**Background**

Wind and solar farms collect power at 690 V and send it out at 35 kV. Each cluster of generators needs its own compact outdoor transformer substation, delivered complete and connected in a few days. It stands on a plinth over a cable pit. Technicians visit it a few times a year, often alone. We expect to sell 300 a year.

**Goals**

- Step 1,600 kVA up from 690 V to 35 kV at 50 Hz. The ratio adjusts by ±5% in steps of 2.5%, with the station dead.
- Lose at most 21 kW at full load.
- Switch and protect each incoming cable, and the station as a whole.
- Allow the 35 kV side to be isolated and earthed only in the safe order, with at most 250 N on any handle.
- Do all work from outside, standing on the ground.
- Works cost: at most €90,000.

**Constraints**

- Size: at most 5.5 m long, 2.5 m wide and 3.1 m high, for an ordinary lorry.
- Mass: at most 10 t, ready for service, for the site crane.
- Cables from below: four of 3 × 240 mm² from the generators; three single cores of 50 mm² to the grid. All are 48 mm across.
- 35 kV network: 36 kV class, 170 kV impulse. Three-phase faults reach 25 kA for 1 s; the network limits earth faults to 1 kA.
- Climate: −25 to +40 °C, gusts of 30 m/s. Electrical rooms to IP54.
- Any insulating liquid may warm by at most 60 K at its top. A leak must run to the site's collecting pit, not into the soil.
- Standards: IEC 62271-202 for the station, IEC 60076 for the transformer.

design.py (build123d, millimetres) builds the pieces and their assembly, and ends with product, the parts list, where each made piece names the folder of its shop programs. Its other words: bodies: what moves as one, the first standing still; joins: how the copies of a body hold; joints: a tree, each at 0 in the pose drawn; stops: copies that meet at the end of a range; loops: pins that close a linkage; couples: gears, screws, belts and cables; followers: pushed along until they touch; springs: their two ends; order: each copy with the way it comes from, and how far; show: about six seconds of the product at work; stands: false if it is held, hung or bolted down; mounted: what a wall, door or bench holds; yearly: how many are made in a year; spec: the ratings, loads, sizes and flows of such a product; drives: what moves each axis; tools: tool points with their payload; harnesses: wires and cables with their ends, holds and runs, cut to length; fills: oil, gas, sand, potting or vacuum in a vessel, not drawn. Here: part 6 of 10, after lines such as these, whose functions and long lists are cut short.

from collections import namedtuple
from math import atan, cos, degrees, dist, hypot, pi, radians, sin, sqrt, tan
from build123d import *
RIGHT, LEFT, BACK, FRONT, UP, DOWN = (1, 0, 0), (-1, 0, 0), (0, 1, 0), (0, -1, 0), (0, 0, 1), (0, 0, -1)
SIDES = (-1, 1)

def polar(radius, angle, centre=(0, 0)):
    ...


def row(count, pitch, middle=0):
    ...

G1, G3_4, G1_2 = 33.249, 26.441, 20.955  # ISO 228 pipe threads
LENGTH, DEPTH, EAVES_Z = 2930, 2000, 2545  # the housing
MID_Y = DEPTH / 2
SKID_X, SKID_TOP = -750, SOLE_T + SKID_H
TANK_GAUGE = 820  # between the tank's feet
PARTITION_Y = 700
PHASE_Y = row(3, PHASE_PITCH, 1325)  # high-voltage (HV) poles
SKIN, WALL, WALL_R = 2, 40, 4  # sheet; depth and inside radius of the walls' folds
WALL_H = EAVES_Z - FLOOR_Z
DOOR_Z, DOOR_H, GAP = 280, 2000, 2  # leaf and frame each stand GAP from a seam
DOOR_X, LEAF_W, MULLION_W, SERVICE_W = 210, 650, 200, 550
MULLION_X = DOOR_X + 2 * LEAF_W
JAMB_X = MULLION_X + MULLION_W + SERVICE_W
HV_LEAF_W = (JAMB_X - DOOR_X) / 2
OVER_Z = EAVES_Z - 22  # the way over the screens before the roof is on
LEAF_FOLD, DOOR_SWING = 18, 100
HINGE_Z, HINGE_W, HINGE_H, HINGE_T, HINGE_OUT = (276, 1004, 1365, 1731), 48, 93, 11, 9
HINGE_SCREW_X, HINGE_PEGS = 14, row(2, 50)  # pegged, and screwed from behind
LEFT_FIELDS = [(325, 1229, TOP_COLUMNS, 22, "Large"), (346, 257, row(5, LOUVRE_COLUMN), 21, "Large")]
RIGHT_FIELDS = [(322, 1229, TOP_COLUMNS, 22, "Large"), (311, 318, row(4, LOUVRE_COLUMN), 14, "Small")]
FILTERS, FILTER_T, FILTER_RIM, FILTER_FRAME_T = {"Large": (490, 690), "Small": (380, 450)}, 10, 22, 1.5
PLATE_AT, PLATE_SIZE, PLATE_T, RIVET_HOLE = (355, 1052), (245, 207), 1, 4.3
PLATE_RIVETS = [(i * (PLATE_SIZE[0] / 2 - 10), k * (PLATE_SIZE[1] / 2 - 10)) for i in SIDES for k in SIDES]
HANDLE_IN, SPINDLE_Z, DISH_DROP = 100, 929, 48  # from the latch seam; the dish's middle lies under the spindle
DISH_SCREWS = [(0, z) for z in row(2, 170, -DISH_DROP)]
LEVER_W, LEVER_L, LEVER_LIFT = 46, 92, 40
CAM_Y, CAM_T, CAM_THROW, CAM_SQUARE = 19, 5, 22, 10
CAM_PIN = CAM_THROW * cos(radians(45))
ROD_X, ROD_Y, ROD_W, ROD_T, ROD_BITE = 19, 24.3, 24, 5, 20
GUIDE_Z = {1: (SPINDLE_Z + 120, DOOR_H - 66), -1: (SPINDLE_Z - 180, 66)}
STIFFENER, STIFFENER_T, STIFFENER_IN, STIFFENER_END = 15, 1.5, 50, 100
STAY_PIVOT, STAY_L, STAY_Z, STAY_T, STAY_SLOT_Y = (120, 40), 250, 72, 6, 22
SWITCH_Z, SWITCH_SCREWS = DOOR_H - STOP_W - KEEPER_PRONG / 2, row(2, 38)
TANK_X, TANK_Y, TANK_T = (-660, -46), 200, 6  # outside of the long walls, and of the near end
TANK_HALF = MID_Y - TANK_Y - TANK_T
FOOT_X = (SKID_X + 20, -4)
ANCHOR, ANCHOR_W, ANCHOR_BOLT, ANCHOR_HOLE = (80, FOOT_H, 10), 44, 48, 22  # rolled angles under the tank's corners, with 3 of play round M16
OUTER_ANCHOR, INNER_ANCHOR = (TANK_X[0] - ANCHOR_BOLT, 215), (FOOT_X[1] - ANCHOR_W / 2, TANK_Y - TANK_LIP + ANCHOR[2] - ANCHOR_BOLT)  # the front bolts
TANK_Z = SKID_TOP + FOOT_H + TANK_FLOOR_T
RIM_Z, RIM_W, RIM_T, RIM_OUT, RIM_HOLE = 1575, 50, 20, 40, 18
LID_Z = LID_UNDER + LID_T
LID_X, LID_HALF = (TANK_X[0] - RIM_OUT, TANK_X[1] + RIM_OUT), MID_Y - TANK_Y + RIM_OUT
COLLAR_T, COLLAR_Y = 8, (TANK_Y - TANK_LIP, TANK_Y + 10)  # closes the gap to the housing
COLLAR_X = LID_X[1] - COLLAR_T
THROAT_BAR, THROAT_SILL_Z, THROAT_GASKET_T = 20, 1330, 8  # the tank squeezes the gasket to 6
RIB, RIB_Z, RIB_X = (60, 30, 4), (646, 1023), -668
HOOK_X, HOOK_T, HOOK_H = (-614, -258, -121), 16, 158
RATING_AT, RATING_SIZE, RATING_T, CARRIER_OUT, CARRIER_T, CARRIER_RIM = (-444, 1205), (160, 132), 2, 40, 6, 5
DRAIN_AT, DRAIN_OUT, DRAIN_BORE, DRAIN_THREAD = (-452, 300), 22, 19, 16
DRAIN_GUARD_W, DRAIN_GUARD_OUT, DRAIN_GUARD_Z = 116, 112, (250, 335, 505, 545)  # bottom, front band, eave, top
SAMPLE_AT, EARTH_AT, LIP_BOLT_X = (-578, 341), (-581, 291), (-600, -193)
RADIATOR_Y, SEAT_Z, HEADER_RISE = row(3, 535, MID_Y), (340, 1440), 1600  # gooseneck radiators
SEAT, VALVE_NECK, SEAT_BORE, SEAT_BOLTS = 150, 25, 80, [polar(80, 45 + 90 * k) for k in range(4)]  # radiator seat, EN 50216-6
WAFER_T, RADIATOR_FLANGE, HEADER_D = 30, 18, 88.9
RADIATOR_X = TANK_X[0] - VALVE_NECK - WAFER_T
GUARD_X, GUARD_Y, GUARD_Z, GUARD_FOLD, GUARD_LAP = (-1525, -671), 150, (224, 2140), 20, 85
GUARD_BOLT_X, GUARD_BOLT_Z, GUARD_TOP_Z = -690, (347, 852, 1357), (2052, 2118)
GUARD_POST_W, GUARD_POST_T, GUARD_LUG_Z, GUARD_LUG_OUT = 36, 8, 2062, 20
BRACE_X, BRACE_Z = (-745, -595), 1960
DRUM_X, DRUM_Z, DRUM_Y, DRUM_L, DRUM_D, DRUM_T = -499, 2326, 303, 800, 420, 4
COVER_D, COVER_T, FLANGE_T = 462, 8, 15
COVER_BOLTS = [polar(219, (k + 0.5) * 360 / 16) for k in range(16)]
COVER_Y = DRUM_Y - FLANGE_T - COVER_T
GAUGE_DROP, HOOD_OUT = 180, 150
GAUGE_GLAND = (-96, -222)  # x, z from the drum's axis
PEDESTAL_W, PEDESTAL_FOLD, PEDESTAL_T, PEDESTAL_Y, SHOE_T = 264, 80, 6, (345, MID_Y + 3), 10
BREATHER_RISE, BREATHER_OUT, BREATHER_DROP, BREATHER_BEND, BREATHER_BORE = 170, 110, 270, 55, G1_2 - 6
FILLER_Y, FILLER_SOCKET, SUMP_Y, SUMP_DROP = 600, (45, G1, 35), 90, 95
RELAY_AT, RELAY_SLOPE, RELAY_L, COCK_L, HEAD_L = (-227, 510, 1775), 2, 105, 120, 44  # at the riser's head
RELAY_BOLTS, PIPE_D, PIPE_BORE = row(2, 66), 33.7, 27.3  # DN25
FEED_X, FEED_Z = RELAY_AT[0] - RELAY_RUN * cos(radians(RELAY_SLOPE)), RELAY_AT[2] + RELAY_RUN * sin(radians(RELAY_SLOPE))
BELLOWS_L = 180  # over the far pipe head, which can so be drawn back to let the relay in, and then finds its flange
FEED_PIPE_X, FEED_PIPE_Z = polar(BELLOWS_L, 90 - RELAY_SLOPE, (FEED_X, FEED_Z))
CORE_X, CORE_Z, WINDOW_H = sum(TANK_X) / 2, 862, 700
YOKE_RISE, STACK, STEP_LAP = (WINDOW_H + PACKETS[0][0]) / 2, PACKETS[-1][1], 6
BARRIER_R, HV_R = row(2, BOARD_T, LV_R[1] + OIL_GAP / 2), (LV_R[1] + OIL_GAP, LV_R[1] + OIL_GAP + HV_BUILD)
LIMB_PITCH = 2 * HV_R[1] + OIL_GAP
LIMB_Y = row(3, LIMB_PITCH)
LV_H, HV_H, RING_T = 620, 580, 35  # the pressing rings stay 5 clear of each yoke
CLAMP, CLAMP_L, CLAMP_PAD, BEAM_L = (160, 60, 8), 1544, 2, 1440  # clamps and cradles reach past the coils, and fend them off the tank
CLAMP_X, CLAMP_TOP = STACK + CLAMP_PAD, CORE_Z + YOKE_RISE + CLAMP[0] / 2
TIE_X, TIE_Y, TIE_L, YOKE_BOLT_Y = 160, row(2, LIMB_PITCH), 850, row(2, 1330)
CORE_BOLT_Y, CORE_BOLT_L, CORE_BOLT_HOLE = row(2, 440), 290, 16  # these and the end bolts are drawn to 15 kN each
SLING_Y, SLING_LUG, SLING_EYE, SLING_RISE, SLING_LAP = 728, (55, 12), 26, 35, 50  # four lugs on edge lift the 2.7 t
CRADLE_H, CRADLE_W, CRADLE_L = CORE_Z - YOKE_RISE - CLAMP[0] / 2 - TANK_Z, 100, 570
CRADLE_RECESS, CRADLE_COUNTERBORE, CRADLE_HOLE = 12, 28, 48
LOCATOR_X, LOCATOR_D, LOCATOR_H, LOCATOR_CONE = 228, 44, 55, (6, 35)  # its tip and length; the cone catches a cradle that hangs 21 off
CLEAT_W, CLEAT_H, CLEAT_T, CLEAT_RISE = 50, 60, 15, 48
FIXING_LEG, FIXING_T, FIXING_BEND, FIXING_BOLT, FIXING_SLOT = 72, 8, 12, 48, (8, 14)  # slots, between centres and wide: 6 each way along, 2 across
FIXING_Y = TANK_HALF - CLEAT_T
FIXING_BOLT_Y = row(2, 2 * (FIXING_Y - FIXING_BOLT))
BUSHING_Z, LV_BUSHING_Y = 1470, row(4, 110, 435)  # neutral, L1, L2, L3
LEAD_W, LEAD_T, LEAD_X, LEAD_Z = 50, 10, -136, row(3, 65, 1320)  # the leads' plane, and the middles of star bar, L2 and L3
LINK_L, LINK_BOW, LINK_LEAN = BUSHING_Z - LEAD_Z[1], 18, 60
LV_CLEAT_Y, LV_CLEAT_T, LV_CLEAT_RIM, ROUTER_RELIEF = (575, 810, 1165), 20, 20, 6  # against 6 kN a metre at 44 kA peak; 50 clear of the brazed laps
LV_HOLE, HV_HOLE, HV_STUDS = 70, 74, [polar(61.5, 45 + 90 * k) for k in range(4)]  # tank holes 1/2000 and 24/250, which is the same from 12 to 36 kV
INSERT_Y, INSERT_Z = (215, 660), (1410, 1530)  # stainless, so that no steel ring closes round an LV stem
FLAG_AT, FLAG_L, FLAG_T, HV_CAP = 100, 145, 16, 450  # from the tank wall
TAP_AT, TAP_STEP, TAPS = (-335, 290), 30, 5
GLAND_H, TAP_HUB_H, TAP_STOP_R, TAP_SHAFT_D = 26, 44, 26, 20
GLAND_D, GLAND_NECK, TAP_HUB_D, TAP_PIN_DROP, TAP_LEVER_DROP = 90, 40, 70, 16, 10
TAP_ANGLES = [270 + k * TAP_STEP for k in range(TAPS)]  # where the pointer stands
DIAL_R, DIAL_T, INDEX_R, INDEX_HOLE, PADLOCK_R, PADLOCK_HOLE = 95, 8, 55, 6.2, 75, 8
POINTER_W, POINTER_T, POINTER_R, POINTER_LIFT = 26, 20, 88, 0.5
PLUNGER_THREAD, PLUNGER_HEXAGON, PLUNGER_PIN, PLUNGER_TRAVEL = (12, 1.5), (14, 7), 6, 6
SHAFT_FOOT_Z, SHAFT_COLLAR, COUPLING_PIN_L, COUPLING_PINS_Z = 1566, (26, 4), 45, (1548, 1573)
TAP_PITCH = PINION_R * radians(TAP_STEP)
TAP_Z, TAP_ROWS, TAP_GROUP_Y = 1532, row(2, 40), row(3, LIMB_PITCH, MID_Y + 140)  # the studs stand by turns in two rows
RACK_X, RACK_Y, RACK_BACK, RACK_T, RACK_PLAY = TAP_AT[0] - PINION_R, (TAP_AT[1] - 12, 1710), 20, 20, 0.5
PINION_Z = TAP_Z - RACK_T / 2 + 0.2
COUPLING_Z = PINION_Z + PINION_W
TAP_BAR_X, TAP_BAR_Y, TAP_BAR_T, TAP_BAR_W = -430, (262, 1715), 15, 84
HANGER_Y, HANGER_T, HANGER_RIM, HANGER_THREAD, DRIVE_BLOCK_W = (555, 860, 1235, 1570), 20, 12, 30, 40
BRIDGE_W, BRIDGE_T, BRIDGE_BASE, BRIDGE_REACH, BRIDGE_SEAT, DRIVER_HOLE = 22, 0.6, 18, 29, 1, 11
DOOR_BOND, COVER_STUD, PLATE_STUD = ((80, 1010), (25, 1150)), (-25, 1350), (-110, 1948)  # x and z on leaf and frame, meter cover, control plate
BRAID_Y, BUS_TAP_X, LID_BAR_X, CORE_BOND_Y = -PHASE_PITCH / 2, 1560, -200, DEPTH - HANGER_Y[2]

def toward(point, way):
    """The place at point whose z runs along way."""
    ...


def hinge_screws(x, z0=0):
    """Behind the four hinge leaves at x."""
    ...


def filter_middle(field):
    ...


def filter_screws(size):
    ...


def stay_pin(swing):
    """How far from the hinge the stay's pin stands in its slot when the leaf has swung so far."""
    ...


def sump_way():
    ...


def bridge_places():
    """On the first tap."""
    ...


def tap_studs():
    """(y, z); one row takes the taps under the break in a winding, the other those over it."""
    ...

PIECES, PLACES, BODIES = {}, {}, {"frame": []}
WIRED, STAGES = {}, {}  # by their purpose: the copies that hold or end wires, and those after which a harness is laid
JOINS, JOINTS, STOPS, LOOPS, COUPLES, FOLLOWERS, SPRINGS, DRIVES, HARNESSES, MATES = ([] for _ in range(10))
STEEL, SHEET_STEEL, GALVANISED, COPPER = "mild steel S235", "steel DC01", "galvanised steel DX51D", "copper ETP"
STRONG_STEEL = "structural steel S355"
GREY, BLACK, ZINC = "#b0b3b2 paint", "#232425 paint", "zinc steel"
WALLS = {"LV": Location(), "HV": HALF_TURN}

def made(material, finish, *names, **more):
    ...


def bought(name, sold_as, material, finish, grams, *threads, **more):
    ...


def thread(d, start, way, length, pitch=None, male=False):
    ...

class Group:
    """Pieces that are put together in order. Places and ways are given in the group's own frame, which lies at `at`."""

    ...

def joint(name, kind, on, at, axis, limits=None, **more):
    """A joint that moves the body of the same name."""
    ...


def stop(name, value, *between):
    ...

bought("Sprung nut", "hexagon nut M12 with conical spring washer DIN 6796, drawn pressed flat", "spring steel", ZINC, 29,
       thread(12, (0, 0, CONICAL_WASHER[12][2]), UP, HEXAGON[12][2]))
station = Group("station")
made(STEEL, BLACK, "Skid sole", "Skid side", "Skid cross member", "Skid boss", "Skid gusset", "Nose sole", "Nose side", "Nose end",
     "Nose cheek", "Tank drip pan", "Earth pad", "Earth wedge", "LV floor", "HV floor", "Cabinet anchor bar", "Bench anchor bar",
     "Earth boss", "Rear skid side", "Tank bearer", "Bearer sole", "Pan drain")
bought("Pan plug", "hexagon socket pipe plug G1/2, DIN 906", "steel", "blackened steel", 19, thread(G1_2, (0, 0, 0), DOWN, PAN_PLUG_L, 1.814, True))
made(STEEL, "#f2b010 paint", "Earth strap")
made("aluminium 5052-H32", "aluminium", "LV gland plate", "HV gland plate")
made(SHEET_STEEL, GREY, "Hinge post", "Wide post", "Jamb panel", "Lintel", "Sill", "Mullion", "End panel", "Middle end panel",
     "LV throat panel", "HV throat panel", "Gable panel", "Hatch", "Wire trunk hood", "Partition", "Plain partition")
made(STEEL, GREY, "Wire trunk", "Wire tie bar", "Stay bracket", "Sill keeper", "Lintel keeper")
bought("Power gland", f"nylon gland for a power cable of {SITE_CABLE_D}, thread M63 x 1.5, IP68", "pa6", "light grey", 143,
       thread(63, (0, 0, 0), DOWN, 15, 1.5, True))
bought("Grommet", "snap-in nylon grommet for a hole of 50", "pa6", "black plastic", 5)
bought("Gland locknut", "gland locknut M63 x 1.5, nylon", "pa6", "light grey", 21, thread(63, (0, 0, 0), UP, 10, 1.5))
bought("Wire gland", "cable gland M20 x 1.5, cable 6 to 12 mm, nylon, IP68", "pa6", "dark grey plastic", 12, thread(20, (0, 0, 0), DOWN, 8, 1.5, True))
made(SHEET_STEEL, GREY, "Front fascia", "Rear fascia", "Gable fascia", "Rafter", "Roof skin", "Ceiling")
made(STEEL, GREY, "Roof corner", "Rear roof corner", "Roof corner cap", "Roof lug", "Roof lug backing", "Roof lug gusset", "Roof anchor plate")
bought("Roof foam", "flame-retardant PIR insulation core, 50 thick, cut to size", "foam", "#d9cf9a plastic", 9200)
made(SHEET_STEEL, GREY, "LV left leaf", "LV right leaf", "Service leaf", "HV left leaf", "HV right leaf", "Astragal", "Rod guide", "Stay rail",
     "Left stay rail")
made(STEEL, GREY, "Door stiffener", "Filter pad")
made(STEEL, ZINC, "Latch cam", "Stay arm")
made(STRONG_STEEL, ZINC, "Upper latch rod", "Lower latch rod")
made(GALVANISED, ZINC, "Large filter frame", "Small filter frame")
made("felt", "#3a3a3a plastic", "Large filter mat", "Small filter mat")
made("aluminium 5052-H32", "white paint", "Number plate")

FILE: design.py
for name, grams in (("LV left gasket", 190), ("LV right gasket", 300), ("Service gasket", 290), ("HV left gasket", 235), ("HV right gasket", 345)):
    bought(name, f"self-adhesive soft EPDM foam sealing strip 15 x 28, 4 kPa, {name.lower()}", "foam", "black rubber", grams)
for name, side in (("Hinge frame leaf", -1), ("Hinge door leaf", 1)):
    bought(name, "enclosure hinge 93 x 48, screwed from behind, 40 kg a pair", "zinc", "black paint", 160, thread(6, (side * HINGE_SCREW_X, 0, 0), FRONT, 9))
HANDLE = "recessed swing handle 80 x 180 with key lock and gasket"
bought("Handle dish", HANDLE, "zinc", "#68707e paint", 520, *[thread(4, (x, 0, z), FRONT, 4.5) for x, z in DISH_SCREWS])
bought("Handle spindle", HANDLE, "zinc", "#747b89 paint", 170, thread(6, (0, CAM_Y + CAM_T, 0), FRONT, 12))
bought("Handle lever", HANDLE, "zinc", "#747b89 paint", 190)
LATCHED, HUNG = ["LV right door", "service door", "HV right door"], []
bought("Door switch", "flat inductive proximity switch 24 V, 50 x 30 x 8, range 7, with brass inserts M4", "PBT-GF30", "yellow plastic", 28,
       *[thread(4, (x, 0, 0), BACK, 8) for x in SWITCH_SCREWS])


def unlatched(name):
    return {f"{name} lever": LEVER_LIFT, f"{name} handle": 90}


def build_handle(door, x):
    at, turn, lift = (x, 0, SPINDLE_Z), f"{door.name} handle", f"{door.name} lever"
    dish, _, lever = door.unit({"Handle dish": door.name, "Handle spindle": turn, "Handle lever": lift}, at, FRONT)
    door.screws(4, 6, [(x + u, SKIN, SPINDLE_Z + v) for u, v in DISH_SCREWS], BACK)
    door.fit("Latch cam", (x, CAM_Y, SPINDLE_Z), BACK, 20, turn)
    door.screws(6, 10, [(x, CAM_Y + CAM_T, SPINDLE_Z)], BACK, turn)
    joint(turn, "hinge", door.name, door.point(at), door.way(BACK), [0, 90], after={lift: LEVER_LIFT}, holds_by=[lever, dish])
    joint(lift, "hinge", turn, door.point(at), door.way(LEFT), [0, LEVER_LIFT], holds_by="hand")


def build_latch_rods(door, x):
    """The cam's two pins draw the rods from behind lintel and sill."""
    turn, rods = f"{door.name} handle", []
    for side, piece, threaded in ((1, "Upper latch rod", 935), (-1, "Lower latch rod", 760)):
        rod, pin = f"{door.name} {piece.lower()}", (x + side * CAM_PIN, CAM_Y + CAM_T, SPINDLE_Z + side * CAM_PIN)
        place = Pos(x + side * ROD_X, ROD_Y, SPINDLE_Z) * Rot(0, 90 - 90 * side, 0)
        rods.append(door.fit(piece, place, [(0, 0, -side * threaded), (0, 18, 0), (0, 0, WALL_H)], body=rod))
        door.pivots(6, 6, [pin], BACK, turn)
        door.reached_by((-40, 0, 0), (0, 0, OVER_Z - DOOR_Z - pin[2]), (0, 120, 0))
        joint(rod, "slide", door.name, door.point((x + side * ROD_X, ROD_Y, GUIDE_Z[side][0])), (0, 0, -side), [0, 2 * CAM_PIN])
        LOOPS.append({"between": [rod, turn], "type": "slot", "at": door.point(pin), "axis": door.way(BACK), "along": door.way(RIGHT)})
    return rods

def build_door(name, wall, seam, hand, wide, piece, gasket, fields=(), after=None):
    door = Group(name, WALLS[wall] * Pos(seam, 0, DOOR_Z), name)
    leaf = door.fit(piece, (0, 0, 0))
    door.fit("Door stiffener", (hand * (wide - STIFFENER_IN), SKIN + STIFFENER / 2, STIFFENER_END), BACK, weld=leaf)
    rail = door.fit("Left stay rail" if hand > 0 else "Stay rail", (hand * (stay_pin(0) + stay_pin(DOOR_SWING)) / 2, 0, STAY_Z), BACK, weld=leaf)
    if hand > 0:
        door.fit("Astragal", (wide, 0, 0), BACK, weld=leaf)
    else:
        door.fit("Rod guide", [Pos(HANDLE_IN - wide + side * ROD_X, 0, z) * Rot(0, 90 + 90 * side, 0) for side in SIDES for z in GUIDE_Z[side]],
                 BACK, weld=leaf)
    door.earth_stud(f"{name} stud", (hand * DOOR_BOND[0][0], SKIN, DOOR_BOND[0][1]), BACK, leaf)
    filters = [(hand * filter_middle(field)[0], filter_middle(field)[1], field[4]) for field in fields]
    for x, z, size in filters:
        door.fit("Filter pad", [(x + u, SKIN, z + v) for u, v in filter_screws(size)], BACK, weld=leaf)
    for x, z, size in filters:
        door.fit(f"{size} filter mat", (x, SKIN, z), BACK)
        door.fit(f"{size} filter frame", (x, SKIN + FILTER_T, z), BACK)
        door.screws(5, 10, [(x + u, SKIN + FILTER_T + FILTER_FRAME_T, z + v) for u, v in filter_screws(size)], BACK)
    if fields is LEFT_FIELDS:
        door.fit("Number plate", (PLATE_AT[0], 0, PLATE_AT[1]), FRONT)
        door.standard("Rivet", f"RIVET 4x{PLATE_T + SKIN}", [(PLATE_AT[0] + x, -PLATE_T, PLATE_AT[1] + z) for x, z in PLATE_RIVETS], FRONT, 20)
    door.fit(gasket, (0, 0, 0), BACK, glue=leaf)
    if hand < 0:
        build_handle(door, HANDLE_IN - wide)
    for z in HINGE_Z:
        door.unit({"Hinge door leaf": name, "Hinge frame leaf": "frame"}, Pos(0, 0, z) * Rot(0, 90 - 90 * hand, 0), FRONT)
    door.screws(6, 10, hinge_screws(hand * HINGE_SCREW_X), BACK)
    stay, lie = f"{name} stay", STAY_Z + 1
    pivot, pin = (hand * STAY_PIVOT[0], STAY_PIVOT[1], lie), (hand * stay_pin(0), STAY_SLOT_Y, lie)
    door.fit("Stay arm", Plane(pivot, x_dir=Vector(pin) - Vector(pivot)).location, UP, 30, stay)
    slider = door.pivots(8, 8, [pin], DOWN, stay)[0]
    station.take(door, door.way(FRONT))

    door.steps = station.steps  # the rest is done on the hung leaf
    door.screws(6, 10, hinge_screws(-hand * HINGE_SCREW_X), BACK, "frame")
    door.reached_by((0, 40 if seam == MULLION_X else 10, 0))
    door.pivots(8, 8, [(*pivot[:2], STAY_Z)], UP, "frame")
    door.reached_by((0, 0, OVER_Z - DOOR_Z - STAY_Z - 20), (0, 120, 0))
    joint(name, "hinge", "frame", door.point((0, -HINGE_OUT, HINGE_Z[1])), (0, 0, -hand), [0, DOOR_SWING], after=after or unlatched(name))
    hinge = JOINTS[-1]
    joint(stay, "hinge", "frame", door.point(pivot), (0, 0, -hand))
    LOOPS.append({"between": [name, stay], "type": "slot", "at": door.point(pin), "axis": UP, "along": door.way(RIGHT)})
    stop(name, DOOR_SWING, rail, slider)
    if hand < 0:
        hinge["holds_by"] = [build_latch_rods(door, HANDLE_IN - wide)[0], f"Lintel-{list(WALLS).index(wall) + 1}"]
    HUNG.append((door, hand, WIRED[f"{wall} frame stud {seam:.0f}"]))


def build_doors():
    for side, wide, left, right in (("LV", LEAF_W, LEFT_FIELDS, RIGHT_FIELDS), ("HV", HV_LEAF_W, (), ())):
        first = f"{side} right door"
        build_door(f"{side} left door", side, DOOR_X, 1, wide, f"{side} left leaf", f"{side} left gasket", left, {**unlatched(first), first: DOOR_SWING})
        build_door(first, side, DOOR_X + 2 * wide, -1, wide, f"{side} right leaf", f"{side} right gasket", right)
    build_door("service door", "LV", JAMB_X, -1, SERVICE_W, "Service leaf", "Service gasket")
    station.stage("doors")


# ---------------------------------------------------------------- transformer
made(STRONG_STEEL, GREY, "Tank front", "Tank back", "Radiator wall", "Bushing wall", "End rib", "Side rib")
made(STEEL, GREY, "Tank floor", "Tank foot", "Long rim", "End rim", "Long gasket stop", "End gasket stop", "Tank collar", "Radiator brace",
     "Rear rim", "Rear gasket stop", "Throat sill", "Throat divider", "Lifting hook", "Tank anchor", "Tank boss", "Carrier leg", "Plate carrier",
     "Locating pin", "Tank cleat", "Guard bracket", "Guard post", "Guard lug", "Lid", "Lid lug", "Tap dial", "Pedestal shoe",
     "Pedestal", "Conservator shell", "Conservator flange", "Conservator cover", "Conservator end", "Gauge hood", "Conservator lug",
     "Conservator ear", "Filler socket", "Breather pipe", "Riser foot", "Feed pipe", "Thermometer pocket", "Relief pad", "HV bushing plate", "Tap gland")
made(STEEL, GREY, "Drain nipple", threads=[thread(G3_4, (0, 0, DRAIN_OUT + TANK_T), DOWN, DRAIN_THREAD, 1.814, True)])
made(STEEL, "dark grey paint", "Riser pipe", "Pipe head", "Tap hub", "Tap pointer")
made(STRONG_STEEL, "dark grey paint", "Tap lever")
made(STEEL, "#8a3324 paint", "Yoke clamp", "Upper yoke clamp", "Sling lug", "Fixing plate")
made(SHEET_STEEL, GREY, "Left drain cheek", "Right drain cheek", "Drain guard roof", "Drain cover", "Front guard", "Rear guard", "End guard")
made("stainless steel 304", GREY, "Bushing insert")
made("stainless steel 304", "stainless steel", "Tap shaft", "Tap coupling")
made("rubber NBR", "black rubber", "Lid gasket", "Conservator gasket")
made("rubber EPDM", "black rubber", "Throat gasket")
made("grain-oriented electrical steel", "dark grey steel", "Outer limb", "Middle limb", "Yoke")
made("copper winding", "copper", "LV winding", "HV winding")
made("insulation winding", "#b98a4e plastic", "Coil former", "Coil barrier")
made("laminated pressboard", "#b98a4e plastic", "HV end ring", "Pressing ring")
made("pressboard", "#b98a4e plastic", "Clamp pad", "Interphase board")
for name, radius in (("Inner duct mat", BARRIER_R[0]), ("Outer duct mat", HV_R[0])):
    bought(name, f"oil duct mat, pressboard sticks 8 x 15 on paper, {LV_H} x {2 * pi * radius:.0f}", "pressboard", "#b98a4e plastic", 1040)
made("densified wood", "beech", "Pressing beam", "Core cradle", "Lead cleat", "Coil wedge")
made(COPPER, "copper", "Phase tail", "Long phase tail", "Neutral tail", "Star bar", "Lead L2", "Lead L3")
for name, size, grams in (("Long flexible link", "270 long", 1180), ("Flexible link", "210 long", 910), ("Offset flexible link", "205 long, ends offset 10", 890)):
    bought(name, f"laminated copper connector 50 x 10 with press-welded ends, {size}", COPPER, "copper", grams)
bought("Core bolt", f"insulated core bolt M12 x {CORE_BOLT_L}, 8.8, with epoxy-glass sleeve and washer", "steel", ZINC, 310,
       thread(12, (0, 0, -CORE_BOLT_L), UP, 30, male=True))
bought("Insulating bolt", "hexagon bolt M10 x 50 of epoxy-glass", "G10 laminate", "#b9c27a plastic", 10, thread(10, (0, 0, 0), DOWN, 50, male=True))
bought("Feed bellows", f"stainless bellows compensator DN25 with weld ends, {BELLOWS_L} long, 10 along and 10 across, PN6", "stainless steel 304",
       "stainless steel", 350)
made("G10 laminate", "#b9c27a plastic", "Tap rack", "Tap bar", "Tap hanger", "Drive block", "LV cleat")
made("brass C360", "brass", "Tap stud", "Tap pinion")
made("phosphor bronze", "bronze", "Tap bridge", flexible=True)
made("stainless steel 304", "#54453f paint", "Rating plate")
DRAIN_VALVE = "ball valve G3/4, female, wing handle, DN 20, 30 bar"
bought("Drain valve", DRAIN_VALVE, "brass", GREY, 260, *[thread(G3_4, (k * 31, 0, 0), (-k, 0, 0), 14, 1.814) for k in SIDES])
bought("Drain valve handle", DRAIN_VALVE, "steel", "grey paint", 60)
bought("Drain plug", "screw plug G3/4, DIN 910, with seal", "steel", ZINC, 100, thread(G3_4, (0, 0, 0), DOWN, 12, 1.814, True))
bought("Sampling screw", "sealing hexagon screw M10 x 12 with an NBR ring under its head", "steel", "blackened steel", 17,
       thread(10, (0, 0, 0), DOWN, 12, male=True))
bought("Filler plug", "screw plug G1, DIN 910, with seal", "steel", ZINC, 170, thread(G1, (0, 0, 0), DOWN, 12, 2.309, True))
bought("Oil gauge", "magnetic oil level gauge, dial 100, G1, with low-level contact", "aluminium A380", "#77777a paint", 1100,
       thread(G1, (0, 0, 0), DOWN, 12, 2.309, True))
bought("Breather", "silica gel breather 1 kg with oil cup, G1/2", "PC", "#d98a30 plastic", 2200, thread(G1_2, (0, 0, 0), UP, 14, 1.814))
bought("Gas relay", "gas (Buchholz) relay DN25, alarm and trip contacts, with flange seals", "aluminium A356", "black paint", 3100,
       *[thread(8, (x, y, 0), way, 18) for x, way in ((0, LEFT), (-RELAY_L, RIGHT)) for y in RELAY_BOLTS])
RELAY_VALVE = "ball valve DN25 with oval flanges, their seals and a lever, PN16"
bought("Relay valve", RELAY_VALVE, "brass", "nickel", 1100, *[thread(8, (-COCK_L / 2, 0, z), RIGHT, 12) for z in RELAY_BOLTS])
bought("Relay valve lever", RELAY_VALVE, "steel", "red", 160)
SENSOR_THREAD = thread(G1_2, (0, 0, 0), DOWN, 14, 1.814, True)
bought("Thermometer", "dial thermometer 0 to 120 C, G1/2, with trip contact", "stainless steel 304", "#6f9fb8 paint", 350, SENSOR_THREAD)
bought("Oil probe", "Pt100 temperature probe G1/2 with terminal head", "stainless steel 304", "black plastic", 220, SENSOR_THREAD)
bought("Relief valve", "pressure relief valve DN50, 55 kPa, with trip contact and flange seal", "aluminium A356", GREY, 1900)
LV_BUSHING, HV_BUSHING = "transformer bushing 1 kV 2000 A, EN 50386, with gaskets", "transformer bushing 36 kV 250 A, EN 50180, with gaskets"
bought("LV bushing", LV_BUSHING, "porcelain", "#5a2d1c plastic", 1000)
bought("LV bushing stem", LV_BUSHING, "copper", "copper", 3200, thread(42, (0, 0, 81), UP, FLAG_AT - 31, 3, True),
       thread(42, (0, 0, -30), DOWN, 50, 3, True), thread(16, (0, 0, LEAD_X + LEAD_T - TANK_X[1]), UP, 28))
bought("LV bushing foot", "inner insulator for a bushing 1 kV 2000 A, EN 50386", "porcelain", "#5a2d1c plastic", 450)
bought("Terminal flag", "bushing flag M42 x 3, 2000 A, DIN 43675", "brass", "tin", 1900, thread(42, (0, 0, 0), UP, 52, 3))
PIECES["Stem nut"] = {"bought": "ISO4035 M42x3", "finish": "brass"}
bought("HV bushing", HV_BUSHING, "porcelain", "#5a2d1c plastic", 8500)
bought("HV bushing stem", HV_BUSHING, "brass", "brass", 1100, thread(12, (0, 0, HV_CAP), UP, 30, male=True))
bought("Tap grip", "push-on handle grip 42 x 105, bore 12", "PA6", "black plastic", 90)
bought("Spring pin", "slotted spring pin ISO 8752 6 x 36, heavy duty", "spring steel", "oiled spring steel", 5)
PLUNGER = "index plunger M12x1.5, pin 6, travel 6, no rest position"
bought("Tap plunger", PLUNGER, "zinc steel", ZINC, 16, thread(PLUNGER_THREAD[0], (0, 0, -1), DOWN, POINTER_T - 1, PLUNGER_THREAD[1], True))
bought("Tap lock pin", PLUNGER, "steel pin, blackened, with a pa6 knob", "black", 16)
PIECES["Coupling pin"] = {"bought": f"ISO2338 6x{COUPLING_PIN_L}", "material": "stainless steel 303"}
PIECES["O ring"], PIECES["Stop pin"] = {"bought": "ORING 16x2.5", "material": "rubber NBR"}, {"bought": "ISO2338 6x16", "material": "stainless steel 303"}
WAFER = "radiator butterfly valve DN80 with welding neck, 150 square, tapped M16, EN 50216-8, with an O-ring in its face"
bought("Radiator valve", WAFER, STEEL, GREY, 4000, *[thread(16, (0, y, z), LEFT, WAFER_T) for y, z in SEAT_BOLTS])
bought("Radiator valve disc", WAFER, "steel", ZINC, 270)
bought("Radiator", "gooseneck panel radiator, 14 elements 520 x 1600 at 45, EN 50216-6", SHEET_STEEL, "#55595b paint", 272000,
       *[thread(8, (GUARD_X[0] + 2 * SKIN - RADIATOR_X, 0, z), RIGHT, 18) for z in (0, HEADER_RISE)])


def fit_drain_valve(group, name, at):
    """On a nipple whose end is at the origin of `at`, pointing along its x."""
    centre = at * Pos(17, 0, 0)
    body, handle = group.unit({"Drain valve": "frame", "Drain valve handle": name}, centre, tuple(at.x_axis.direction), 40)
    group.fit("Drain plug", centre * toward((31, 0, 0), RIGHT), tuple(at.x_axis.direction), 15)
    joint(name, "hinge", "frame", tuple(centre.position), tuple(centre.z_axis.direction), [0, 90], holds_by=[handle, body])


def anchor_bolts():
    return [(x, end) for x, y in (OUTER_ANCHOR, INNER_ANCHOR) for end in (y, DEPTH - y)]


def build_tank():
    """MIG welded, leak-tested, painted. Pads are welded in their bores too, so that no oil reaches their tapped holes."""
    tank, ends, far = Group("tank"), (TANK_Y, DEPTH - TANK_Y), Rot(180, 0, 0)
    floor = tank.fit("Tank floor", (CORE_X, MID_Y, TANK_Z))
    tank.fit("Locating pin", [(CORE_X + side * LOCATOR_X, MID_Y + side * TANK_GAUGE / 2, TANK_Z) for side in SIDES], weld=floor)
    tank.fit("Tank foot", [(FOOT_X[0], y, SKID_TOP) for y in row(2, TANK_GAUGE, MID_Y)], DOWN, weld=floor)
    tank.fit("Tank anchor", [Pos(x, y, SKID_TOP) * Rot(0, 0, turn) * Pos(0, -ANCHOR_BOLT) for (x, y), turn in zip(anchor_bolts(), (90, 90, 180, 0))],
             DOWN, weld=floor)
    cool = tank.fit("Radiator wall", (TANK_X[0], MID_Y, TANK_Z), weld=floor)
    live = tank.fit("Bushing wall", (TANK_X[1], MID_Y, TANK_Z), weld=floor)
    insert = tank.fit("Bushing insert", (TANK_X[1], INSERT_Y[0], BUSHING_Z), RIGHT, weld=live)
    plate = tank.fit("HV bushing plate", (TANK_X[1], PHASE_Y[1], BUSHING_Z), RIGHT, weld=live)
    walls = [tank.fit("Tank front", (TANK_X[0], ends[0], TANK_Z), weld=floor), tank.fit("Tank back", (TANK_X[0], ends[1], TANK_Z), weld=floor)]
    JOINS.extend([end, side, "weld"] for end in walls for side in (cool, live))
    rim_z = RIM_Z + RIM_T / 2
    for wall, turn in zip(walls, (0, 180)):
        tank.fit("Tank cleat", [Pos(CORE_X, MID_Y, CLAMP_TOP + CLEAT_RISE) * Rot(0, 0, turn) * Pos(x, -TANK_HALF) for x in row(2, 2 * TIE_X)], UP, 300, weld=wall)
    tank.fit("Tank collar", [(COLLAR_X, y, TANK_Z) for y in (sum(COLLAR_Y) / 2, DEPTH - sum(COLLAR_Y) / 2)], RIGHT, weld=walls)
    rims = tank.fit("Long rim", [Pos(LID_X[0], MID_Y, rim_z), Pos(LID_X[1], MID_Y, rim_z) * Rot(0, 0, 180)], weld=[cool, live])
    end_rims = [tank.fit("End rim", (CORE_X, MID_Y - LID_HALF, rim_z), weld=walls[0]),
                tank.fit("Rear rim", Pos(CORE_X, MID_Y + LID_HALF, rim_z) * far, weld=walls[1])]
    JOINS.extend([end, rim, "weld"] for end in end_rims for rim in rims)
    tank.fit("Long gasket stop", [(x - k * RIM_HOLE, MID_Y, RIM_Z + RIM_T) for x, k in zip(LID_X, SIDES)], weld=rims)
    for piece, k, rim in zip(("End gasket stop", "Rear gasket stop"), SIDES, end_rims):
        tank.fit(piece, (CORE_X, MID_Y + k * (LID_HALF - RIM_HOLE), RIM_Z + RIM_T), weld=rim)
    tank.fit("Throat sill", (TANK_X[1], MID_Y, THROAT_SILL_Z), RIGHT, weld=live)
    tank.fit("Throat divider", (TANK_X[1], PARTITION_Y, THROAT_SILL_Z), RIGHT, weld=live)
    tank.fit("Side rib", [Pos(TANK_X[0], MID_Y, z) * Rot(0, 0, -90) for z in RIB_Z], LEFT, weld=cool)
    tank.fit("Side rib", [Pos(TANK_X[1], MID_Y, z) * Rot(0, 0, 90) for z in RIB_Z], RIGHT, weld=live)
    seats = []
    for k, (y, z) in enumerate((y, z) for y in RADIATOR_Y for z in SEAT_Z):  # their seals go in after painting
        name = f"radiator valve {k + 1}"
        body, disc = tank.unit({"Radiator valve": "frame", "Radiator valve disc": name}, (TANK_X[0] - VALVE_NECK, y, z), LEFT)
        joint(name, "hinge", "frame", (RADIATOR_X + WAFER_T / 2, y, z), UP, [0, 90], holds_by=[disc, body])
        JOINS.append([body, cool, "weld"])
        seats.append(body)
    bracket_y = GUARD_Y + SKIN + GUARD_POST_T
    for wall, y, way, turn in ((walls[0], ends[0], FRONT, 0), (walls[1], ends[1], BACK, 180)):
        tank.fit("End rib", [Pos((RIB_X + COLLAR_X) / 2, y, z) * Rot(0, 0, turn) for z in RIB_Z], way, weld=wall)
        tank.fit("Lifting hook", [Pos(x, y, RIM_Z) * Rot(0, 0, turn) for x in HOOK_X], way, weld=wall)
        tank.fit("Guard bracket", [Pos(TANK_X[0], DEPTH - bracket_y if turn else bracket_y, z) * Rot(turn, 0, 0) for z in GUARD_BOLT_Z], way, weld=wall)
    front = walls[0]
    tank.fit("Tank boss", [toward((x, TANK_Y, z), FRONT) for x, z in (SAMPLE_AT, EARTH_AT)], FRONT, weld=front)
    leg = tank.fit("Carrier leg", (RATING_AT[0], TANK_Y, RATING_AT[1]), FRONT, weld=front)
    tank.fit("Plate carrier", (RATING_AT[0], TANK_Y - CARRIER_OUT, RATING_AT[1]), FRONT, weld=leg)
    tank.fit("Drain nipple", toward((DRAIN_AT[0], TANK_Y + TANK_T, DRAIN_AT[1]), FRONT), FRONT, weld=front)
    guard = (DRAIN_AT[0], TANK_Y, DRAIN_GUARD_Z[0])
    cheeks = [tank.fit(f"{side} drain cheek", guard, FRONT, weld=front) for side in ("Left", "Right")]
    roof = tank.fit("Drain guard roof", guard, FRONT, 150)
    JOINS.extend([roof, cheek, "weld"] for cheek in cheeks)
    tank.studs(10, 30, [(TANK_X[1], y + u, BUSHING_Z + v) for y in PHASE_Y for u, v in HV_STUDS], RIGHT, plate)
    MATES.extend([[insert, "tank hole 1/2000", (TANK_X[1], LV_BUSHING_Y[1], BUSHING_Z), RIGHT],
                  [plate, "tank hole 24/250", (TANK_X[1], PHASE_Y[1], BUSHING_Z), RIGHT],
                  [seats[2], "radiator seat", (RADIATOR_X, MID_Y, SEAT_Z[0]), LEFT]])
    return tank


def build_coil(y, tail):
    """Dried and sized to its height under a press; the end rings are then planed until the three coils stand level."""
    coil = Group(f"coil at {y:.0f}", Pos(CORE_X, MID_Y + y, CORE_Z))
    foot = (0, 0, -LV_H / 2)
    former = coil.fit("Coil former", foot)
    start = coil.fit(tail, (0, 0, 0), RIGHT)
    low = coil.fit("LV winding", foot, DOWN, LV_H, glue=former, weld=start)  # each layer is wound on the last, and bonded by its resin-dotted paper
    tails = [start, coil.fit("Neutral tail", (0, 0, 0), RIGHT, weld=low)]
    inner = coil.fit("Inner duct mat", foot, DOWN, LV_H, glue=low)
    barrier = coil.fit("Coil barrier", foot, DOWN, LV_H, glue=inner)
    outer = coil.fit("Outer duct mat", foot, DOWN, LV_H, glue=barrier)
    top = coil.fit("HV end ring", (0, 0, HV_H / 2), DOWN, LV_H)
    high = coil.fit("HV winding", (0, 0, -HV_H / 2), DOWN, LV_H, glue=outer)
    bottom = coil.fit("HV end ring", foot, DOWN, glue=high)
    JOINS.append([top, high, "glue"])
    return coil, tails, bottom, top


def clamp_yoke(core, yoke, side):
    """Two channels on pads, drawn together by a bolt at each end and two through the yoke; side -1 is the lower yoke."""
    flip, web = Pos(0, 0, side * YOKE_RISE) * Rot(90 + 90 * side, 0, 0), CLAMP_X + CLAMP[2]
    for turn, way, upper in ((0, RIGHT, "LV side clamp"), (180, LEFT, "HV side clamp")):
        at = Rot(0, 0, turn) * flip
        beam = at * Pos(CLAMP_X, 0, CLAMP[0] / 2)
        if side < 0:
            core.fit("Clamp pad", at * Pos(STACK, 0), way, glue=yoke)
            core.fit("Yoke clamp", at * Pos(CLAMP_X, 0), way)
            core.fit("Pressing beam", beam, way)
        else:
            core.fit("Pressing beam", beam, UP, 300)
            core.fit("Clamp pad", at * Pos(STACK, 0), UP, 300, glue=yoke)
            clamp = Group(upper, core.at)
            rail = clamp.fit("Upper yoke clamp", at * Pos(CLAMP_X, 0))
            clamp.fit("Sling lug", [Rot(0, 0, turn) * Pos(CLAMP_X, y, CLAMP_TOP - CORE_Z) for y in row(2, 2 * SLING_Y)], weld=rail)
            core.take(clamp, UP, 300)
    core.bolts(16, 300, [(-web, y, side * YOKE_RISE) for y in YOKE_BOLT_Y], LEFT, 2 * web)
    core.fit("Core bolt", [toward((-web, y, side * YOKE_RISE), LEFT) for y in CORE_BOLT_Y], LEFT, CORE_BOLT_L)
    core.fit("Sprung nut", [toward((web, y, side * YOKE_RISE), RIGHT) for y in CORE_BOLT_Y], RIGHT, 25)


def fit_lv_leads(core, tails):
    """Bars threaded through three cleats, and a flexible link to each bushing."""
    top, x = CLAMP_TOP - CORE_Z, LEAD_X - CORE_X
    core.fit("LV cleat", [(0, y - MID_Y, top) for y in LV_CLEAT_Y], RIGHT, 150)
    core.bolts(8, 25, [(TIE_X, y - MID_Y, top) for y in LV_CLEAT_Y], UP)
    star = core.fit("Star bar", (x + LEAD_T, 0, LEAD_Z[0] - CORE_Z), BACK, 1400)
    JOINS.extend([star, neutral, "solder"] for _, neutral in tails)
    second, third = [core.fit(f"Lead L{k + 1}", (x, 0, LEAD_Z[k] - CORE_Z), way, 1100, solder=tails[k][0]) for k, way in ((1, FRONT), (2, BACK))]
    links = (("Long flexible link", star, 0), ("Flexible link", tails[0][0], 0), ("Offset flexible link", second, 0), ("Offset flexible link", third, LINK_LEAN))
    for y, (piece, bar, lean) in zip(LV_BUSHING_Y, links):
        core.fit(piece, Pos(x, y - MID_Y, BUSHING_Z - CORE_Z) * Rot(lean, 0, 0), UP if bar == star else RIGHT, solder=bar)

def build_tap_contacts(core):
    """On the core's upper clamp, so that the leads are soldered before tanking. The rack carries one bridge a phase from pair to pair of six studs."""
    name, slide = "tap switch", "tap rack"
    switch = Group("tap contacts")
    bar = switch.fit("Tap bar", (TAP_BAR_X, MID_Y, TAP_Z))
    for y in sorted(HANGER_Y, key=lambda y: abs(y - MID_Y)):
        switch.fit("Tap hanger", (TAP_BAR_X, y, TAP_Z), BACK if y > MID_Y else FRONT, 650, glue=bar)
    switch.fit("Drive block", (TAP_BAR_X, TAP_AT[1], TAP_Z), FRONT, glue=bar)
    switch.fit("Tap stud", [toward((TAP_BAR_X, y, z), RIGHT) for y, z in tap_studs()], RIGHT)
    rack = switch.fit("Tap rack", (RACK_X, TAP_AT[1], TAP_Z), FRONT, 1450, slide)
    seat = RACK_X - RACK_BACK + BRIDGE_SEAT
    switch.fit("Tap bridge", [(seat, y, TAP_Z) for y in bridge_places()], [(-2, 0, 0), (0, 30, 0), (0, 0, 80)], body=slide)
    switch.screws(5, 10, [(seat - BRIDGE_T, y, TAP_Z) for y in bridge_places()], LEFT, slide)
    switch.reached_by((-80, 0, 0))
    drive = Group("tap drive", Pos(*TAP_AT), name)
    pinion = drive.fit("Tap pinion", (0, 0, PINION_Z))
    sleeve = drive.fit("Tap coupling", (0, 0, COUPLING_Z))
    drive.fit("Coupling pin", toward((-COUPLING_PIN_L / 2, 0, COUPLING_PINS_Z[0]), RIGHT), RIGHT, press=sleeve)
    switch.take(drive)
    core.take(switch)
    core.fit("Insulating bolt", [toward((-TIE_X, y - MID_Y, CLAMP_TOP - CORE_Z - CLAMP[2]), DOWN) for y in HANGER_Y], DOWN, 52)
    joint(slide, "slide", "frame", (RACK_X, MID_Y, TAP_Z), FRONT, [0, (TAPS - 1) * TAP_PITCH])
    COUPLES.append({"follows": slide, "drive": name, "ratio": TAP_PITCH / TAP_STEP, "between": [rack, pinion]})
    PIECES["Tap stud"]["threads"] = [thread(8, (0, 0, 0), DOWN, TAP_BAR_T, male=True)]
    PIECES["Tap bar"]["threads"] = [thread(8, (0, y - MID_Y, z - TAP_Z), LEFT, TAP_BAR_T) for y, z in tap_studs()]


def build_active_part():
    core = Group("active part", Pos(CORE_X, MID_Y, CORE_Z))
    lower = core.fit("Yoke", (0, 0, -YOKE_RISE))
    limbs = core.fit("Outer limb", [Rot(0, 0, turn) * Pos(0, LIMB_PITCH) for turn in (0, 180)], UP, 300, glue=lower)
    limbs.append(core.fit("Middle limb", (0, 0, 0), UP, 300, glue=lower))
    clamp_yoke(core, lower, -1)
    core.fit("Core cradle", [(0, y, TANK_Z - CORE_Z) for y in row(2, TANK_GAUGE)], DOWN)
    flange = CLAMP_TOP - CORE_Z
    wood = CRADLE_H - CRADLE_RECESS
    core.sprung_bolts(10, 60, [(x, y, -flange - wood) for x in row(2, 2 * TIE_X) for y in row(2, TANK_GAUGE)], DOWN)
    coils, tails, bottoms, tops = zip(*map(build_coil, LIMB_Y, ("Phase tail", "Phase tail", "Long phase tail")))
    # each pressing ring is glued to its end ring, so that the oil ways stay in line with the slots
    core.fit("Pressing ring", [Pos(0, y, -LV_H / 2) * Rot(0, 180, 0) for y in LIMB_Y], UP, 1000, glue=bottoms)
    for coil in coils:
        core.take(coil, UP, 950)
    core.fit("Pressing ring", [(0, y, LV_H / 2) for y in LIMB_Y], UP, 320, glue=tops)
    for turn in (0, 180):
        core.fit("Coil wedge", [Pos(0, y) * Rot(0, 0, turn) * Pos(STACK, 0) for y in (LIMB_PITCH, -LIMB_PITCH, 0)], UP, 950, glue=limbs)
    core.fit("Interphase board", [(0, y, 0) for y in TIE_Y], UP, 950, glue="Pressing beam-1")  # they split the oil gap between two HV windings
    upper = core.fit("Yoke", Pos(0, 0, YOKE_RISE) * Rot(180, 0, 0), UP, 300)  # laid in sheet by sheet
    JOINS.extend([upper, limb, "glue"] for limb in limbs)
    clamp_yoke(core, upper, 1)
    seat = flange - CLAMP[0] + CLAMP[2]
    ties = [(x, y) for x in row(2, 2 * TIE_X) for y in TIE_Y]
    core.standard("Tie rod", f"ROD M16x{TIE_L}", [(x, y, TIE_L / 2) for x, y in ties], UP, 1000)
    for k in SIDES:
        core.nuts(16, [(x, y, k * seat) for x, y in ties], (0, 0, k), 30)
    WIRED["core bolt"], = core.bolts(10, 35, [(TIE_X, CORE_BOND_Y - MID_Y, flange)], UP, CLAMP[2])
    fit_lv_leads(core, tails)
    core.fit("Fixing plate", [Rot(0, 0, turn) * Pos(0, -FIXING_Y, flange) for turn in (0, 180)])  # left slack until the core stands in the tank
    core.sprung_bolts(10, 20, [(x, y, flange + FIXING_T) for x in row(2, 2 * TIE_X) for y in FIXING_BOLT_Y], UP)
    core.fit("Lead cleat", (0, 0, flange))
    build_tap_contacts(core)
    core.stage("active part")
    return core


def build_tap_handle(lid, plate):
    """The lever's shaft comes down with the lid into the coupling on the pinion, and lifts out with it."""
    name, pin = "tap switch", "tap lock pin"
    axis, top = Pos(*TAP_AT), LID_Z + GLAND_H
    gland = lid.fit("Tap gland", axis * Pos(0, 0, LID_Z), weld=plate)
    dial = lid.fit("Tap dial", axis * Pos(0, 0, top), weld=gland)
    peg = lid.fit("Stop pin", axis * Pos(*polar(TAP_STOP_R, 240), top - 10), press=gland)
    spindle = Group("tap spindle", axis, name)
    shaft = spindle.fit("Tap shaft", (0, 0, SHAFT_FOOT_Z))
    spindle.fit("Coupling pin", toward((0, -COUPLING_PIN_L / 2, COUPLING_PINS_Z[1]), BACK), FRONT, press=shaft)
    spindle.fit("O ring", (0, 0, LID_Z))
    lid.take(spindle, DOWN, 170)
    handle, arm = Group("tap handle", axis * Pos(0, 0, top), name), Pos(0, 0, POINTER_LIFT) * Rot(0, 0, TAP_ANGLES[0])
    hub = handle.fit("Tap hub", (0, 0, 0))
    handle.fit("Tap pointer", arm, FRONT, weld=hub)
    lever = handle.fit("Tap lever", (0, 0, TAP_HUB_H - TAP_LEVER_DROP), LEFT, weld=hub)
    handle.fit("Tap grip", toward((-100, 0, TAP_HUB_H - 34), LEFT), LEFT, press=lever)
    lid.take(handle)
    JOINS.append([lid.fit("Spring pin", axis * Pos(0, 0, top + TAP_HUB_H - TAP_PIN_DROP), FRONT, body=name, press=shaft), hub, "press"])
    seat = handle.at * arm * Pos(INDEX_R, 0, POINTER_T)
    _, lock = lid.unit({"Tap plunger": name, "Tap lock pin": pin}, seat)
    turn = (TAPS - 1) * TAP_STEP
    joint(name, "hinge", "frame", (*TAP_AT, LID_Z), UP, [0, turn], after={pin: PLUNGER_TRAVEL}, holds_by=[lock, dial])
    joint(pin, "slide", name, tuple(seat.position), UP, [0, PLUNGER_TRAVEL])
    for end in (0, turn):
        stop(name, end, hub, peg)


def build_conservator():
    drum, axis = Group("conservator"), Pos(DRUM_X, DRUM_Y, DRUM_Z)
    shell = drum.fit("Conservator shell", axis)
    drum.fit("Conservator flange", axis * Pos(0, -FLANGE_T), FRONT, weld=shell)
    end = drum.fit("Conservator end", axis * Pos(0, DRUM_L), BACK, weld=shell)
    drum.fit("Conservator lug", [axis * Pos(0, y) for y in (20, DRUM_L - 30)], weld=shell)
    for turn, way in ((0, RIGHT), (180, LEFT)):
        drum.fit("Conservator ear", axis * Pos(0, 40) * Rot(0, turn, 0), way, weld=shell)
    feet = [Pos(DRUM_X, y, LID_Z) * Rot(0, 0, turn) for y, turn in zip(PEDESTAL_Y, (0, 180))]
    pedestals = drum.fit("Pedestal", [at * Pos(0, 0, SHOE_T) for at in feet], DOWN, weld=shell)
    drum.fit("Pedestal shoe", feet, DOWN, weld=pedestals)
    drum.fit("Radiator brace", (BRACE_X[0], PEDESTAL_Y[1], BRACE_Z), BACK, weld=pedestals[1])
    head = Pos(FEED_X, RELAY_AT[1], FEED_Z) * Rot(0, RELAY_SLOPE, 0)
    pipe = drum.fit("Feed pipe", Pos(FEED_PIPE_X, RELAY_AT[1], FEED_PIPE_Z) * Rot(0, 180, 0), DOWN, weld=shell)
    drum.fit("Pipe head", head * Rot(0, 180, 0), DOWN, weld=drum.fit("Feed bellows", head * Pos(0, 0, HEAD_L / 2), DOWN, weld=pipe))
    drum.fit("Filler socket", axis * Pos(0, FILLER_Y, DRUM_D / 2 - 8), weld=shell)
    sump = axis * Plane((0, SUMP_Y, 0), x_dir=sump_way(), z_dir=BACK).location * Pos(DRUM_D / 2 - DRUM_T, 0)
    drum.fit("Drain nipple", sump * toward((0, 0, 0), RIGHT), sump_way(), weld=shell)
    drum.fit("Breather pipe", axis * Pos(0, DRUM_L, BREATHER_RISE), BACK, weld=end)
    drum.fit("Conservator gasket", (DRUM_X, COVER_Y + COVER_T, DRUM_Z), FRONT)
    cover = Group("conservator cover", Pos(DRUM_X, COVER_Y, DRUM_Z))
    cover.fit("Gauge hood", (0, 0, 0), FRONT, weld=cover.fit("Conservator cover", (0, 0, 0)))
    drum.take(cover, FRONT)
    drum.bolts(10, 20, [cover.point((x, 0, z)) for x, z in COVER_BOLTS], FRONT)
    drum.fit("Oil gauge", toward(cover.point((0, 0, -GAUGE_DROP)), FRONT), FRONT)
    WIRED["gauge gland"] = drum.fit("Wire gland", toward((DRUM_X + GAUGE_GLAND[0], PEDESTAL_Y[0] + PEDESTAL_T, DRUM_Z + GAUGE_GLAND[1]), BACK), BACK)
    drum.reached_by((-200, 0, 0))
    drum.fit("Filler plug", axis * Pos(0, FILLER_Y, DRUM_D / 2 + 27))
    drum.fit("Breather", axis * Pos(0, DRUM_L + BREATHER_OUT, BREATHER_RISE - BREATHER_DROP), DOWN)
    fit_drain_valve(drum, "conservator valve", sump * Pos(DRAIN_OUT + TANK_T, 0))
    return drum
